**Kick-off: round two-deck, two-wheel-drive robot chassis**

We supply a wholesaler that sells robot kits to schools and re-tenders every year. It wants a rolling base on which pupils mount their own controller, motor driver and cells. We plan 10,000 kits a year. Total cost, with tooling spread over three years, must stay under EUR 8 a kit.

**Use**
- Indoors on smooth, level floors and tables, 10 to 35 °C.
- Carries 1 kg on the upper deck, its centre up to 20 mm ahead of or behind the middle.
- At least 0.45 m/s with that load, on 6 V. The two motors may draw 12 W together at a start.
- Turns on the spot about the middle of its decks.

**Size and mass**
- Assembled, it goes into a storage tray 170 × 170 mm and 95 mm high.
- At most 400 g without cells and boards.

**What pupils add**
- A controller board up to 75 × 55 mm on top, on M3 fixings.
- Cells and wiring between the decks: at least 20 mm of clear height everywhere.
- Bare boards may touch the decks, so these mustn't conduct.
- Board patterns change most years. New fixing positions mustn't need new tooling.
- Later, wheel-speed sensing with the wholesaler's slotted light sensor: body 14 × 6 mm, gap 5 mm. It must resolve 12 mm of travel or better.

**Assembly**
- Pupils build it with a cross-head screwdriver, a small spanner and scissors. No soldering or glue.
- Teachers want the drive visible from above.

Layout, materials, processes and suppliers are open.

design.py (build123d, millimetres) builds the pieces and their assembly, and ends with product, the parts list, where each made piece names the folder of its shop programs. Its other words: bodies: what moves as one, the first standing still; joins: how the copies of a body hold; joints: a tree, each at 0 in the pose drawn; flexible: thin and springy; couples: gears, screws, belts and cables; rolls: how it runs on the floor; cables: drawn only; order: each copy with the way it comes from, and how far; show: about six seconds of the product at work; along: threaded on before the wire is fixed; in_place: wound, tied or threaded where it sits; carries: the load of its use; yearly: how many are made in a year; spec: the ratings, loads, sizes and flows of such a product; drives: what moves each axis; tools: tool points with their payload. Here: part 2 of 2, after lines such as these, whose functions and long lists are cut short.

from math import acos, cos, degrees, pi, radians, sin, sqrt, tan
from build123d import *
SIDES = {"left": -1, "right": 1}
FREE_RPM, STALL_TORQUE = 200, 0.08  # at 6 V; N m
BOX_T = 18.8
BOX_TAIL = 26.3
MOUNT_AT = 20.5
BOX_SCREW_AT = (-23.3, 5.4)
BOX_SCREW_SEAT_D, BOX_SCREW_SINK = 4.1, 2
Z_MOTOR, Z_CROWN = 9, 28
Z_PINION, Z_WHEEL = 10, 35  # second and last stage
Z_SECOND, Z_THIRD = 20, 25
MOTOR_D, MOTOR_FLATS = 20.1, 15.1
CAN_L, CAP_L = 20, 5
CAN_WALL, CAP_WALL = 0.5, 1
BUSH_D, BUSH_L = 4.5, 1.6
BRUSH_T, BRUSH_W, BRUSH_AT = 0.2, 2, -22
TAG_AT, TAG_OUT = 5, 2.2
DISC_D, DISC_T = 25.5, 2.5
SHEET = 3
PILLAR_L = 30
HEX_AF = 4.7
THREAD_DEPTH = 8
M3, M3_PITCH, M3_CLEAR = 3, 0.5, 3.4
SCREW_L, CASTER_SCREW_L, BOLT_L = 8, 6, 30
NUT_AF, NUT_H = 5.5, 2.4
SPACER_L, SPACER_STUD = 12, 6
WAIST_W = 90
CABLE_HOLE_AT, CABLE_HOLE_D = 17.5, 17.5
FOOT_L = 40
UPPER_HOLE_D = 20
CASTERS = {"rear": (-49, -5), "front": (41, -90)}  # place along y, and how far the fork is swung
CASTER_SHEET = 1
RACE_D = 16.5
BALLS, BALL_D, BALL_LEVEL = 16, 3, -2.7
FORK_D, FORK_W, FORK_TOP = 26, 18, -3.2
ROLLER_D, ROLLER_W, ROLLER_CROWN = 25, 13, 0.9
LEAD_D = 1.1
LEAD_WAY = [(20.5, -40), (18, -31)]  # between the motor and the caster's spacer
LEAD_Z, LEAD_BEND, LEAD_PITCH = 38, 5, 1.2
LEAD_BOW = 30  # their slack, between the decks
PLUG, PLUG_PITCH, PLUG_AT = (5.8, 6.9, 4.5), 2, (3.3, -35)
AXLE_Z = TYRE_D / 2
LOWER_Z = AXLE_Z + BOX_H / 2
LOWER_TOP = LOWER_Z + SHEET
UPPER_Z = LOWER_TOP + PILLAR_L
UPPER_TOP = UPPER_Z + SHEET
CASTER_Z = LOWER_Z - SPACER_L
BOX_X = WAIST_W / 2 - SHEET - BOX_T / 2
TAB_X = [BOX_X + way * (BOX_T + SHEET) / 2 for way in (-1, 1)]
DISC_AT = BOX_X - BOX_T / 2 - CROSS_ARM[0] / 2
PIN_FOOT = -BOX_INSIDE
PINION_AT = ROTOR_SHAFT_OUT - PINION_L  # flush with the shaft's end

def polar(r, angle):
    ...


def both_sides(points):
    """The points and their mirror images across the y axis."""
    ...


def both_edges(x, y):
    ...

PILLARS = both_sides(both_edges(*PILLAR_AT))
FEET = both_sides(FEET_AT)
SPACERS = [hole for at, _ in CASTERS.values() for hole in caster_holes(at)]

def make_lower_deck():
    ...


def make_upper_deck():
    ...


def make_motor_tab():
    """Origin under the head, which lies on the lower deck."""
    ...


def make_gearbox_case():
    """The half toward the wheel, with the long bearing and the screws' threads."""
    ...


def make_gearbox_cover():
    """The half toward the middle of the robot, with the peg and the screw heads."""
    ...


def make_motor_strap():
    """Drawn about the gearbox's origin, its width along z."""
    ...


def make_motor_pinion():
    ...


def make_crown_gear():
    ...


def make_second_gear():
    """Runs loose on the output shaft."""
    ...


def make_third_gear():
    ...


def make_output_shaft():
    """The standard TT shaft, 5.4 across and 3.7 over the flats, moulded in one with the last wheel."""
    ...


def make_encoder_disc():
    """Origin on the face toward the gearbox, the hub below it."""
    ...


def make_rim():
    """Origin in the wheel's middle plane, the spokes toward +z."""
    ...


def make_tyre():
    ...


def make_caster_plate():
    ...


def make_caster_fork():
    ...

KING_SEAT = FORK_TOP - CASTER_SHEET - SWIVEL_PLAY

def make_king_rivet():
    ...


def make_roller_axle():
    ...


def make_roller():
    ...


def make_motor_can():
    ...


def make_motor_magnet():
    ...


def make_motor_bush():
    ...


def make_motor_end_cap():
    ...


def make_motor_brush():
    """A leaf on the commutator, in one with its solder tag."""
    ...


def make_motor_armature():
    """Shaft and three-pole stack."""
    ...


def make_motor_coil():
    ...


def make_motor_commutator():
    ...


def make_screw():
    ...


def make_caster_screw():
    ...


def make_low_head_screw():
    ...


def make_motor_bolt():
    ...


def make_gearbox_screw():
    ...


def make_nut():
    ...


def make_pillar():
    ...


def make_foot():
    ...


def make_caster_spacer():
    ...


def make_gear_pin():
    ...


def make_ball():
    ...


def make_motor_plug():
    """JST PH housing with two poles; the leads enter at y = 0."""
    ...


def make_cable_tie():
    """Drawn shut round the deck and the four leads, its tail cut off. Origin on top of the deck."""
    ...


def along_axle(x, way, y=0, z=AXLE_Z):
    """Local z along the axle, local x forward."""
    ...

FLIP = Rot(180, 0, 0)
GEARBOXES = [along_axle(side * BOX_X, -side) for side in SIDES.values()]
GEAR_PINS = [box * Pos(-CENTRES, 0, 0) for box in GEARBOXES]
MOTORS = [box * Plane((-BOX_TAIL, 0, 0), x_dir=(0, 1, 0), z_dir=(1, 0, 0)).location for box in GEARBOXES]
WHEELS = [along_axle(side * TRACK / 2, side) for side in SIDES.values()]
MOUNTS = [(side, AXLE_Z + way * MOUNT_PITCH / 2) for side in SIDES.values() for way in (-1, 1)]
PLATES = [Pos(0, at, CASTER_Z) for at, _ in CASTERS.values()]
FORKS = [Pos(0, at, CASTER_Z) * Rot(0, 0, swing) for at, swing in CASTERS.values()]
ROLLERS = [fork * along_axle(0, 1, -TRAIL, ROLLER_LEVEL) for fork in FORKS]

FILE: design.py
if __name__ == "__main__":
    tab, case, cover, strap = make_motor_tab(), make_gearbox_case(), make_gearbox_cover(), make_motor_strap()
    pinion, crown, second, third, shaft = make_motor_pinion(), make_crown_gear(), make_second_gear(), make_third_gear(), make_output_shaft()
    disc, rim, tyre = make_encoder_disc(), make_rim(), make_tyre()
    plate, fork, king, axle, roller = make_caster_plate(), make_caster_fork(), make_king_rivet(), make_roller_axle(), make_roller()
    can, magnet, bush, cap, brush = make_motor_can(), make_motor_magnet(), make_motor_bush(), make_motor_end_cap(), make_motor_brush()
    armature, coil, commutator = make_motor_armature(), make_motor_coil(), make_motor_commutator()
    screw, low_screw, bolt, box_screw, nut = make_screw(), make_low_head_screw(), make_motor_bolt(), make_gearbox_screw(), make_nut()
    pillar, spacer, pin, ball, plug = make_pillar(), make_caster_spacer(), make_gear_pin(), make_ball(), make_motor_plug()
    caster_screw, tie, foot = make_caster_screw(), make_cable_tie(), make_foot()
    assembly = Compound(children=[
        Pos(0, 0, LOWER_Z) * make_lower_deck(),  # Lower deck-1
        Pos(0, 0, UPPER_Z) * make_upper_deck(),  # Upper deck-1
        *[Pos(x, y, LOWER_TOP) * pillar for x, y in PILLARS],  # Pillar
        *[Pos(x, y, UPPER_TOP) * screw for x, y in PILLARS],  # Deck screw
        *[Pos(x, y, LOWER_Z) * FLIP * screw for x, y in PILLARS if y > 0],  # Deck screw
        *[Pos(x, y, LOWER_Z) * FLIP * low_screw for x, y in PILLARS if y < 0],  # Low head screw
        *[along_axle(side * x - SHEET / 2, 1, -MOUNT_AT, LOWER_TOP) * tab for side in SIDES.values() for x in TAB_X],  # Motor tab
        *[along_axle(side * WAIST_W / 2, side, -MOUNT_AT, z) * bolt for side, z in MOUNTS],  # Motor bolt
        *[along_axle(side * (TAB_X[0] - SHEET / 2), -side, -MOUNT_AT, z) * nut for side, z in MOUNTS],  # Motor nut
        *[box * FLIP * case for box in GEARBOXES],  # Gearbox case
        *[box * cover for box in GEARBOXES],  # Gearbox cover
        *[box * Pos(x, y, BOX_T / 2 - BOX_SCREW_SINK) * box_screw for box in GEARBOXES for x, y in both_edges(*BOX_SCREW_AT)],  # Gearbox screw
        *[box * Rot(90, 0, 0) * strap for box in GEARBOXES],  # Motor strap
        *[place * Pos(0, 0, PIN_FOOT) * pin for place in GEAR_PINS],  # Gear pin
        *[place * crown for place in GEAR_PINS],  # Crown gear
        *[box * second for box in GEARBOXES],  # Second gear
        *[place * third for place in GEAR_PINS],  # Third gear
        *[box * shaft for box in GEARBOXES],  # Output shaft
        *[motor * Pos(0, 0, PINION_AT) * pinion for motor in MOTORS],  # Motor pinion
        *[motor * can for motor in MOTORS],  # Motor can
        *[motor * cap for motor in MOTORS],  # Motor end cap
        *[motor * Rot(0, 0, turn) * magnet for motor in MOTORS for turn in (0, 180)],  # Motor magnet
        *[motor * Pos(0, 0, z) * bush for motor in MOTORS for z in (0, -CAN_L - CAP_L + CAP_WALL - BUSH_L)],  # Motor bush
        *[motor * Pos(0, 0, BRUSH_AT) * Rot(0, turn, 0) * brush for motor in MOTORS for turn in (0, 180)],  # Motor brush
        *[motor * armature for motor in MOTORS],  # Motor armature
        *[motor * Rot(0, 0, turn) * coil for motor in MOTORS for turn in (0, 120, 240)],  # Motor coil
        *[motor * commutator for motor in MOTORS],  # Motor commutator
        *[along_axle(side * (DISC_AT + DISC_T / 2), -side) * disc for side in SIDES.values()],  # Encoder disc
        *[wheel * rim for wheel in WHEELS],  # Rim
        *[wheel * tyre for wheel in WHEELS],  # Tyre
        *[Pos(x, y, CASTER_Z) * spacer for x, y in SPACERS],  # Caster spacer
        *[Pos(x, y, LOWER_TOP) * nut for x, y in SPACERS],  # Spacer nut
        *[Pos(x, y, CASTER_Z - CASTER_SHEET) * FLIP * caster_screw for x, y in SPACERS],  # Caster screw
        *[Pos(x, y, LOWER_Z - FOOT_L) * foot for x, y in FEET],  # Foot
        *[Pos(x, y, LOWER_TOP) * screw for x, y in FEET],  # Deck screw
        *[Pos(x, y, LOWER_Z - FOOT_L) * FLIP * caster_screw for x, y in FEET],  # Caster screw
        *[place * plate for place in PLATES],  # Caster plate
        *[place * Pos(0, 0, KING_SEAT) * king for place in PLATES],  # King rivet
        *[place * Pos(*polar(RACE_D / 2, 360 * k / BALLS), BALL_LEVEL) * ball for place in PLATES for k in range(BALLS)],  # Ball
        *[place * fork for place in FORKS],  # Caster fork
        *[place * Pos(0, 0, -FORK_W / 2) * axle for place in ROLLERS],  # Roller axle
        *[place * roller for place in ROLLERS],  # Roller
        *[Pos(x, y, UPPER_TOP) * plug for x, y in both_sides([PLUG_AT])],  # Motor plug
        Pos(0, 0, LOWER_TOP) * tie,  # Cable tie-1
    ])


# ---------------------------------------------------------------- product

def copies(name, count, first=1):
    return [f"{name}-{k}" for k in range(first, first + count)]


def way_of(place, local):
    """A direction of a placed frame, in the product's coordinates."""
    return [round(v, 6) for v in (place * Pos(*local)).position - place.position]


def made(folder, material, finish, **more):
    return {"folder": folder, "material": material, "finish": finish, **more}


def gearmotor_part(material, finish, grams, **more):
    return {"bought": f"TT gearmotor 48:1, double shaft, strap on the neck, 6 V, {FREE_RPM} rpm, 1 A and {STALL_TORQUE} N m stalled", "material": material, "finish": finish, "grams": grams, **more}


def m3_thread(male, start, end):
    return {"male": male, "d": M3, "pitch": M3_PITCH, "from": [0, 0, start], "to": [0, 0, end]}


def motor_lead(side, pole, finish):
    """From the upper (1) or lower (-1) solder tag, inboard over the caster plate, under the tie, and up through both decks to the plug."""
    tag_x, tag_z, climb = BOX_X - MOTOR_FLATS / 2 - TAG_OUT + LEAD_D / 2, AXLE_Z + pole * TAG_AT, (1 - pole) / 2
    x, z = LEAD_PITCH * (1 - pole / 2), LOWER_Z - LEAD_D / 2
    pin_x, pin_z = PLUG_AT[0] - pole * PLUG_PITCH / 2, UPPER_TOP + (PLUG[2] - 1) / 2
    way = [((tag_x, BRUSH_AT - BOX_TAIL, tag_z), (-1, 1, 0)),
           ((*LEAD_WAY[0], tag_z + climb * LEAD_BEND / 2), (0, 1, climb)),
           ((LEAD_WAY[1][0], LEAD_WAY[1][1] + 2 * climb * LEAD_PITCH, LEAD_Z - 2 * climb * LEAD_PITCH), (-1, 1, climb / 2)),
           ((x, -LEAD_BEND, z), (0, 1, 0)),
           ((x, CABLE_HOLE_AT - CABLE_HOLE_D / 2, z), (0, 1, 0)),
           ((x, LEAD_BOW, LOWER_TOP + PILLAR_L / 2), (0, 0, 1)),
           ((x, UPPER_HOLE_D / 2, UPPER_Z - LEAD_BEND / 2), (0, -4, 1)),
           ((x, -UPPER_HOLE_D / 2, pin_z), (0, -1, 0)),
           ((pin_x, PLUG_AT[1] + LEAD_BEND / 2, pin_z), (0, -1, 0)),
           ((pin_x, PLUG_AT[1] - PLUG[1] / 5, pin_z), (0, -1, 0))]
    return {"d": LEAD_D, "finish": finish, "through": [["frame", *([side * v[0], *v[1:]] for v in point)] for point in way]}


def beside_the_fork(y):
    """The way in for the two screws that the front roller stands between."""
    return {"path": [[0, 0, -CASTER_SCREW_L], [0, (y - CASTERS["front"][0]) / 4, 0], [0, 0, -CASTER_Z]]}


def drive_to(place, travelled, trailing, seconds):
    """The robot drives to that place along y; the casters swing round to trail, and their rollers run on."""
    move = {"roll": place}
    for caster, (_, swing) in CASTERS.items():
        move |= {f"{caster} swivel": trailing - swing, f"{caster} roller": round(degrees(2 * travelled / ROLLER_D))}
    return {"move": move, "seconds": seconds}


bodies, joints, couples, joins, drives, groups = {"frame": []}, [], [], [["Cable tie-1", "Lower deck-1", "tie"]], [], []
# The gearmotor gives a quarter of its stall torque for good, at 0.37 A and three quarters of its free speed; the peak is the stall, for seconds.
WHEEL_DRIVE = {"rated": STALL_TORQUE / 4, "peak": STALL_TORQUE, "speed": 6 * FREE_RPM * 3 / 4, "brake": False}
FORWARD = [-1, 0, 0]  # turning about this axis drives the robot toward +y

for n, (name, side) in enumerate(SIDES.items(), 1):
    box, pin_at, inboard = GEARBOXES[n - 1], list(GEAR_PINS[n - 1].position), [-side, 0, 0]
    gearbox = [f"{part}-{n}" for part in ("Gearbox case", "Gearbox cover", "Motor strap", "Gear pin", "Motor pinion", "Crown gear", "Second gear", "Third gear", "Output shaft")]
    rotor = [f"Motor armature-{n}", f"Motor commutator-{n}", *copies("Motor coil", 3, 3 * n - 2)]
    stator = [f"Motor can-{n}", f"Motor end cap-{n}", *[c for part in ("magnet", "bush", "brush") for c in copies(f"Motor {part}", 2, 2 * n - 1)]]
    for body, members, at, axis in (
            ("wheel", [f"Output shaft-{n}", f"Rim-{n}", f"Tyre-{n}", f"Encoder disc-{n}"], list(box.position), FORWARD),
            ("third gear", [f"Third gear-{n}"], pin_at, FORWARD),
            ("second gear", [f"Second gear-{n}"], list(box.position), FORWARD),
            ("crown gear", [f"Crown gear-{n}"], pin_at, FORWARD),
            ("rotor", [*rotor, f"Motor pinion-{n}"], list(MOTORS[n - 1].position), [0, 1, 0])):
        bodies[f"{name} {body}"] = members
        joints.append({"name": f"{name} {body}", "type": "hinge", "on": "frame", "moves": f"{name} {body}", "at": at, "axis": axis})
    for follows, drive, ratio, follower, driver in (
            ("third gear", "wheel", -Z_WHEEL / Z_PINION, "Third gear", "Output shaft"),
            ("second gear", "third gear", -Z_THIRD / Z_SECOND, "Second gear", "Third gear"),
            ("crown gear", "second gear", -Z_WHEEL / Z_PINION, "Crown gear", "Second gear"),
            ("rotor", "crown gear", -side * Z_CROWN / Z_MOTOR, "Motor pinion", "Crown gear")):
        couples.append({"follows": f"{name} {follows}", "drive": f"{name} {drive}", "ratio": ratio, "between": [f"{follower}-{n}", f"{driver}-{n}"]})
    drives.append({"joint": f"{name} wheel", "by": [f"Motor can-{n}", f"Motor armature-{n}"], **WHEEL_DRIVE})
    joins += [[f"Rim-{n}", f"Output shaft-{n}", "press"], [f"Encoder disc-{n}", f"Output shaft-{n}", "press"], [f"Tyre-{n}", f"Rim-{n}", "press"]]
    groups += [
        {"group": f"{name} gearmotor", "steps": [
            {"put": gearbox + copies("Gearbox screw", 2, 2 * n - 1) + stator + rotor},
            {"put": [f"Encoder disc-{n}"], "from": inboard, "travel": 12}]},
        {"group": f"{name} tyred wheel", "steps": [  # beads and web are stretched over the rim's lip, and their grip on the barrel drives the tyre
            {"put": [f"Rim-{n}"]},
            {"put": [f"Tyre-{n}"], "from": [side, 0, 0], "travel": 30}]}]

for n, name in enumerate(CASTERS, 1):
    across = way_of(FORKS[n - 1], (-1, 0, 0))
    bodies[f"{name} fork"] = [f"Caster fork-{n}", f"Roller axle-{n}"]
    bodies[f"{name} roller"] = [f"Roller-{n}"]
    joints += [{"name": f"{name} swivel", "type": "hinge", "on": "frame", "moves": f"{name} fork", "at": list(PLATES[n - 1].position), "axis": [0, 0, 1]},
               {"name": f"{name} roller", "type": "hinge", "on": f"{name} fork", "moves": f"{name} roller", "at": list(ROLLERS[n - 1].position), "axis": across}]
    joins += [[f"King rivet-{n}", f"Caster plate-{n}", "stake"], [f"Roller axle-{n}", f"Caster fork-{n}", "stake"]]
    groups.append({"group": f"{name} caster", "steps": [
        {"put": [f"Caster fork-{n}"]},
        *[{"put": copies("Ball", BALLS, BALLS * (n - 1) + 1)[k::2], "from": [0, 0, 1], "travel": 10} for k in (0, 1)],
        {"put": [f"Caster plate-{n}"], "from": [0, 0, 1], "travel": 10},
        {"put": [f"King rivet-{n}"], "from": [0, 0, -1], "travel": 30},
        {"put": [f"Roller-{n}"], "from": [0, 0, -1], "travel": 25},
        {"put": [f"Roller axle-{n}"], "from": across, "travel": 25}]})

ABOVE, BELOW = {"from": [0, 0, 1], "travel": 40}, {"from": [0, 0, -1], "travel": 40}

product = {
    "name": "Round two-deck 2WD robot chassis",
    "yearly": 10000,
    "pieces": {
        "Lower deck": made("lower_deck", "acrylic", "clear"),
        "Upper deck": made("upper_deck", "acrylic", "clear"),
        "Motor tab": made("motor_tab", "acrylic", "clear"),
        "Encoder disc": made("encoder_disc", "ABS", "black plastic"),
        "Rim": made("rim", "ABS", "#f0ad0e plastic"),
        "Tyre": made("tyre", "rubber NR", "black rubber"),
        "Caster plate": made("caster_plate", "steel DC01", "zinc steel"),
        "Caster fork": made("caster_fork", "steel DC01", "zinc steel"),
        "King rivet": made("king_rivet", "cold-heading steel C10C", "zinc steel", set=True),
        "Roller axle": made("roller_axle", "cold-heading steel C10C", "zinc steel", set=True),
        "Roller": made("roller", "PP", "#e9ebdc plastic"),
        "Gearbox case": gearmotor_part("ABS", "#f2cb0c plastic", 4.2),
        "Gearbox cover": gearmotor_part("ABS", "#f2cb0c plastic", 3.9),
        "Gearbox screw": gearmotor_part("steel", "zinc steel", 0.4),
        "Motor strap": gearmotor_part("PP", "clear", 0.4, flexible=True),
        "Gear pin": gearmotor_part("steel", "steel", 0.4),
        "Motor pinion": gearmotor_part("acetal (POM)", "white plastic", 0.1),
        "Crown gear": gearmotor_part("acetal (POM)", "white plastic", 0.5),
        "Second gear": gearmotor_part("acetal (POM)", "white plastic", 1.1),
        "Third gear": gearmotor_part("acetal (POM)", "white plastic", 0.4),
        "Output shaft": gearmotor_part("acetal (POM)", "white plastic", 1.6),
        "Motor can": gearmotor_part("steel", "zinc steel", 4.8),
        "Motor end cap": gearmotor_part("nylon", "#dcd9bd plastic", 0.8),
        "Motor magnet": gearmotor_part("ferrite", "dark grey", 2),
        "Motor bush": gearmotor_part("bronze", "bronze", 0.15),
        "Motor brush": gearmotor_part("bronze", "brass", 0.04),
        "Motor armature": gearmotor_part("steel", "steel", 4.5),
        "Motor coil": gearmotor_part("copper", "copper", 0.6),
        "Motor commutator": gearmotor_part("copper", "copper", 0.2),
        "Motor plug": {"bought": "JST PHR-2 plug, 2 poles, 2 A, crimped on 26 AWG leads", "material": "nylon", "finish": "white plastic", "grams": 0.15},
        "Cable tie": {"bought": "cable tie 2.5 x 100, nylon, 80 N", "material": "nylon", "finish": "#e6e4d8 plastic", "grams": 0.15, "flexible": True},
        "Ball": {"bought": f"BALL {BALL_D}"},
        "Deck screw": {"bought": f"ISO7045 M3x{SCREW_L}"},
        "Caster screw": {"bought": f"ISO7045 M3x{CASTER_SCREW_L}"},
        "Motor bolt": {"bought": f"ISO7045 M3x{BOLT_L}"},
        "Motor nut": {"bought": "ISO4032 M3"},
        "Spacer nut": {"bought": "ISO4032 M3"},
        "Low head screw": {"bought": f"wafer head screw M3x{SCREW_L}, cross recess", "material": "steel", "finish": "zinc steel", "grams": 0.6,
                           "threads": [m3_thread(True, 0, -SCREW_L)]},
        "Pillar": {"bought": f"hexagon standoff M3 x {PILLAR_L}, female-female, {HEX_AF} across flats, brass", "material": "brass", "finish": "brass", "grams": 3.9,
                   "threads": [m3_thread(False, 0, THREAD_DEPTH), m3_thread(False, PILLAR_L, PILLAR_L - THREAD_DEPTH)]},
        "Foot": {"bought": f"hexagon standoff M3 x {FOOT_L}, female-female, {NUT_AF} across flats, nylon", "material": "nylon", "finish": "black plastic", "grams": 1.1,
                 "threads": [m3_thread(False, 0, THREAD_DEPTH), m3_thread(False, FOOT_L, FOOT_L - THREAD_DEPTH)]},
        "Caster spacer": {"bought": f"male-female hexagon standoff M3 x {SPACER_L} + {SPACER_STUD}, {HEX_AF} across flats, brass", "material": "brass", "finish": "brass", "grams": 1.8,
                          "threads": [m3_thread(False, 0, THREAD_DEPTH), m3_thread(True, SPACER_L, SPACER_L + SPACER_STUD)]},
    },
    "bodies": bodies,
    "joins": joins,
    "joints": joints,
    "couples": couples,
    "drives": drives,
    "rolls": {"along": [0, 1, 0], "wheels": [["left wheel", "Tyre-1"], ["right wheel", "Tyre-2"]]},
    "tools": [{"on": "Upper deck-1", "at": [0, 0, UPPER_TOP], "payload_kg": 1}],
    "carries": [{"on": ["Upper deck-1"], "newtons": 10}],
    # Rail: 3 to 6 V, 0.75 A at the rated torque and 2 A at a start, from the user's cells, switch and two-channel H-bridge on the upper deck, which are not part of the chassis.
    # Left motor, 0.16 A free and 1 A stalled: bridge A, Motor plug-1, red and black 26 AWG leads to its two tags.
    # Right motor, the same: bridge B, Motor plug-2, red and black leads. There is no brake, and the encoder discs are read by the user's light forks.
    "cables": [motor_lead(side, pole, finish) for side in SIDES.values() for pole, finish in ((1, "red plastic"), (-1, "black plastic"))],
    "order": [
        *groups,
        {"put": ["Lower deck-1"]},
        {"put": copies("Pillar", 4), **ABOVE},
        {"put": copies("Deck screw", 2, 5) + copies("Low head screw", 2), **BELOW},
        {"put": copies("Motor tab", 4), **ABOVE},
        *[step for n, (name, side) in enumerate(SIDES.items(), 1) for step in (
            {"put": [f"@{name} gearmotor"], **BELOW},
            {"put": copies("Motor bolt", 2, 2 * n - 1), "from": [side, 0, 0], "travel": 35},
            {"put": copies("Motor nut", 2, 2 * n - 1), "from": [-side, 0, 0], "travel": 8})],
        {"put": copies("Caster spacer", 8), **BELOW},
        {"put": copies("Spacer nut", 8), **ABOVE},
        *[{"put": [f"@{name} caster"], **BELOW} for name in CASTERS],
        *[{"put": [name], **(beside_the_fork(y) if y > 0 > x else BELOW)} for name, (x, y) in zip(copies("Caster screw", 8), SPACERS)],
        {"put": copies("Foot", 4), **BELOW},
        {"put": copies("Deck screw", 4, 7), **ABOVE},
        {"put": copies("Caster screw", 4, 9), **BELOW},  # their heads are the feet's soles
        {"put": ["Cable tie-1"], "in_place": "tied"},
        *[{"put": [f"@{name} tyred wheel"], "from": [side, 0, 0], "travel": 20} for name, side in SIDES.items()],
        {"put": ["Upper deck-1"], **ABOVE},
        {"put": copies("Deck screw", 4), **ABOVE},
        {"put": copies("Motor plug", 2), **ABOVE}],  # already on their leads, they come up through both decks' holes and are laid down
    "show": [drive_to(30, 30, 0, 1), drive_to(200, 200, 0, 1.8), drive_to(160, 240, 180, 1.4), drive_to(0, 400, 180, 1.8)],
    "spec": {"grams": 345, "volts": 6, "watts": 12,
             "loads": [{"joint": f"{name} wheel", "newton_metres": 0.1} for name in SIDES]},  # a quarter over the stall
}
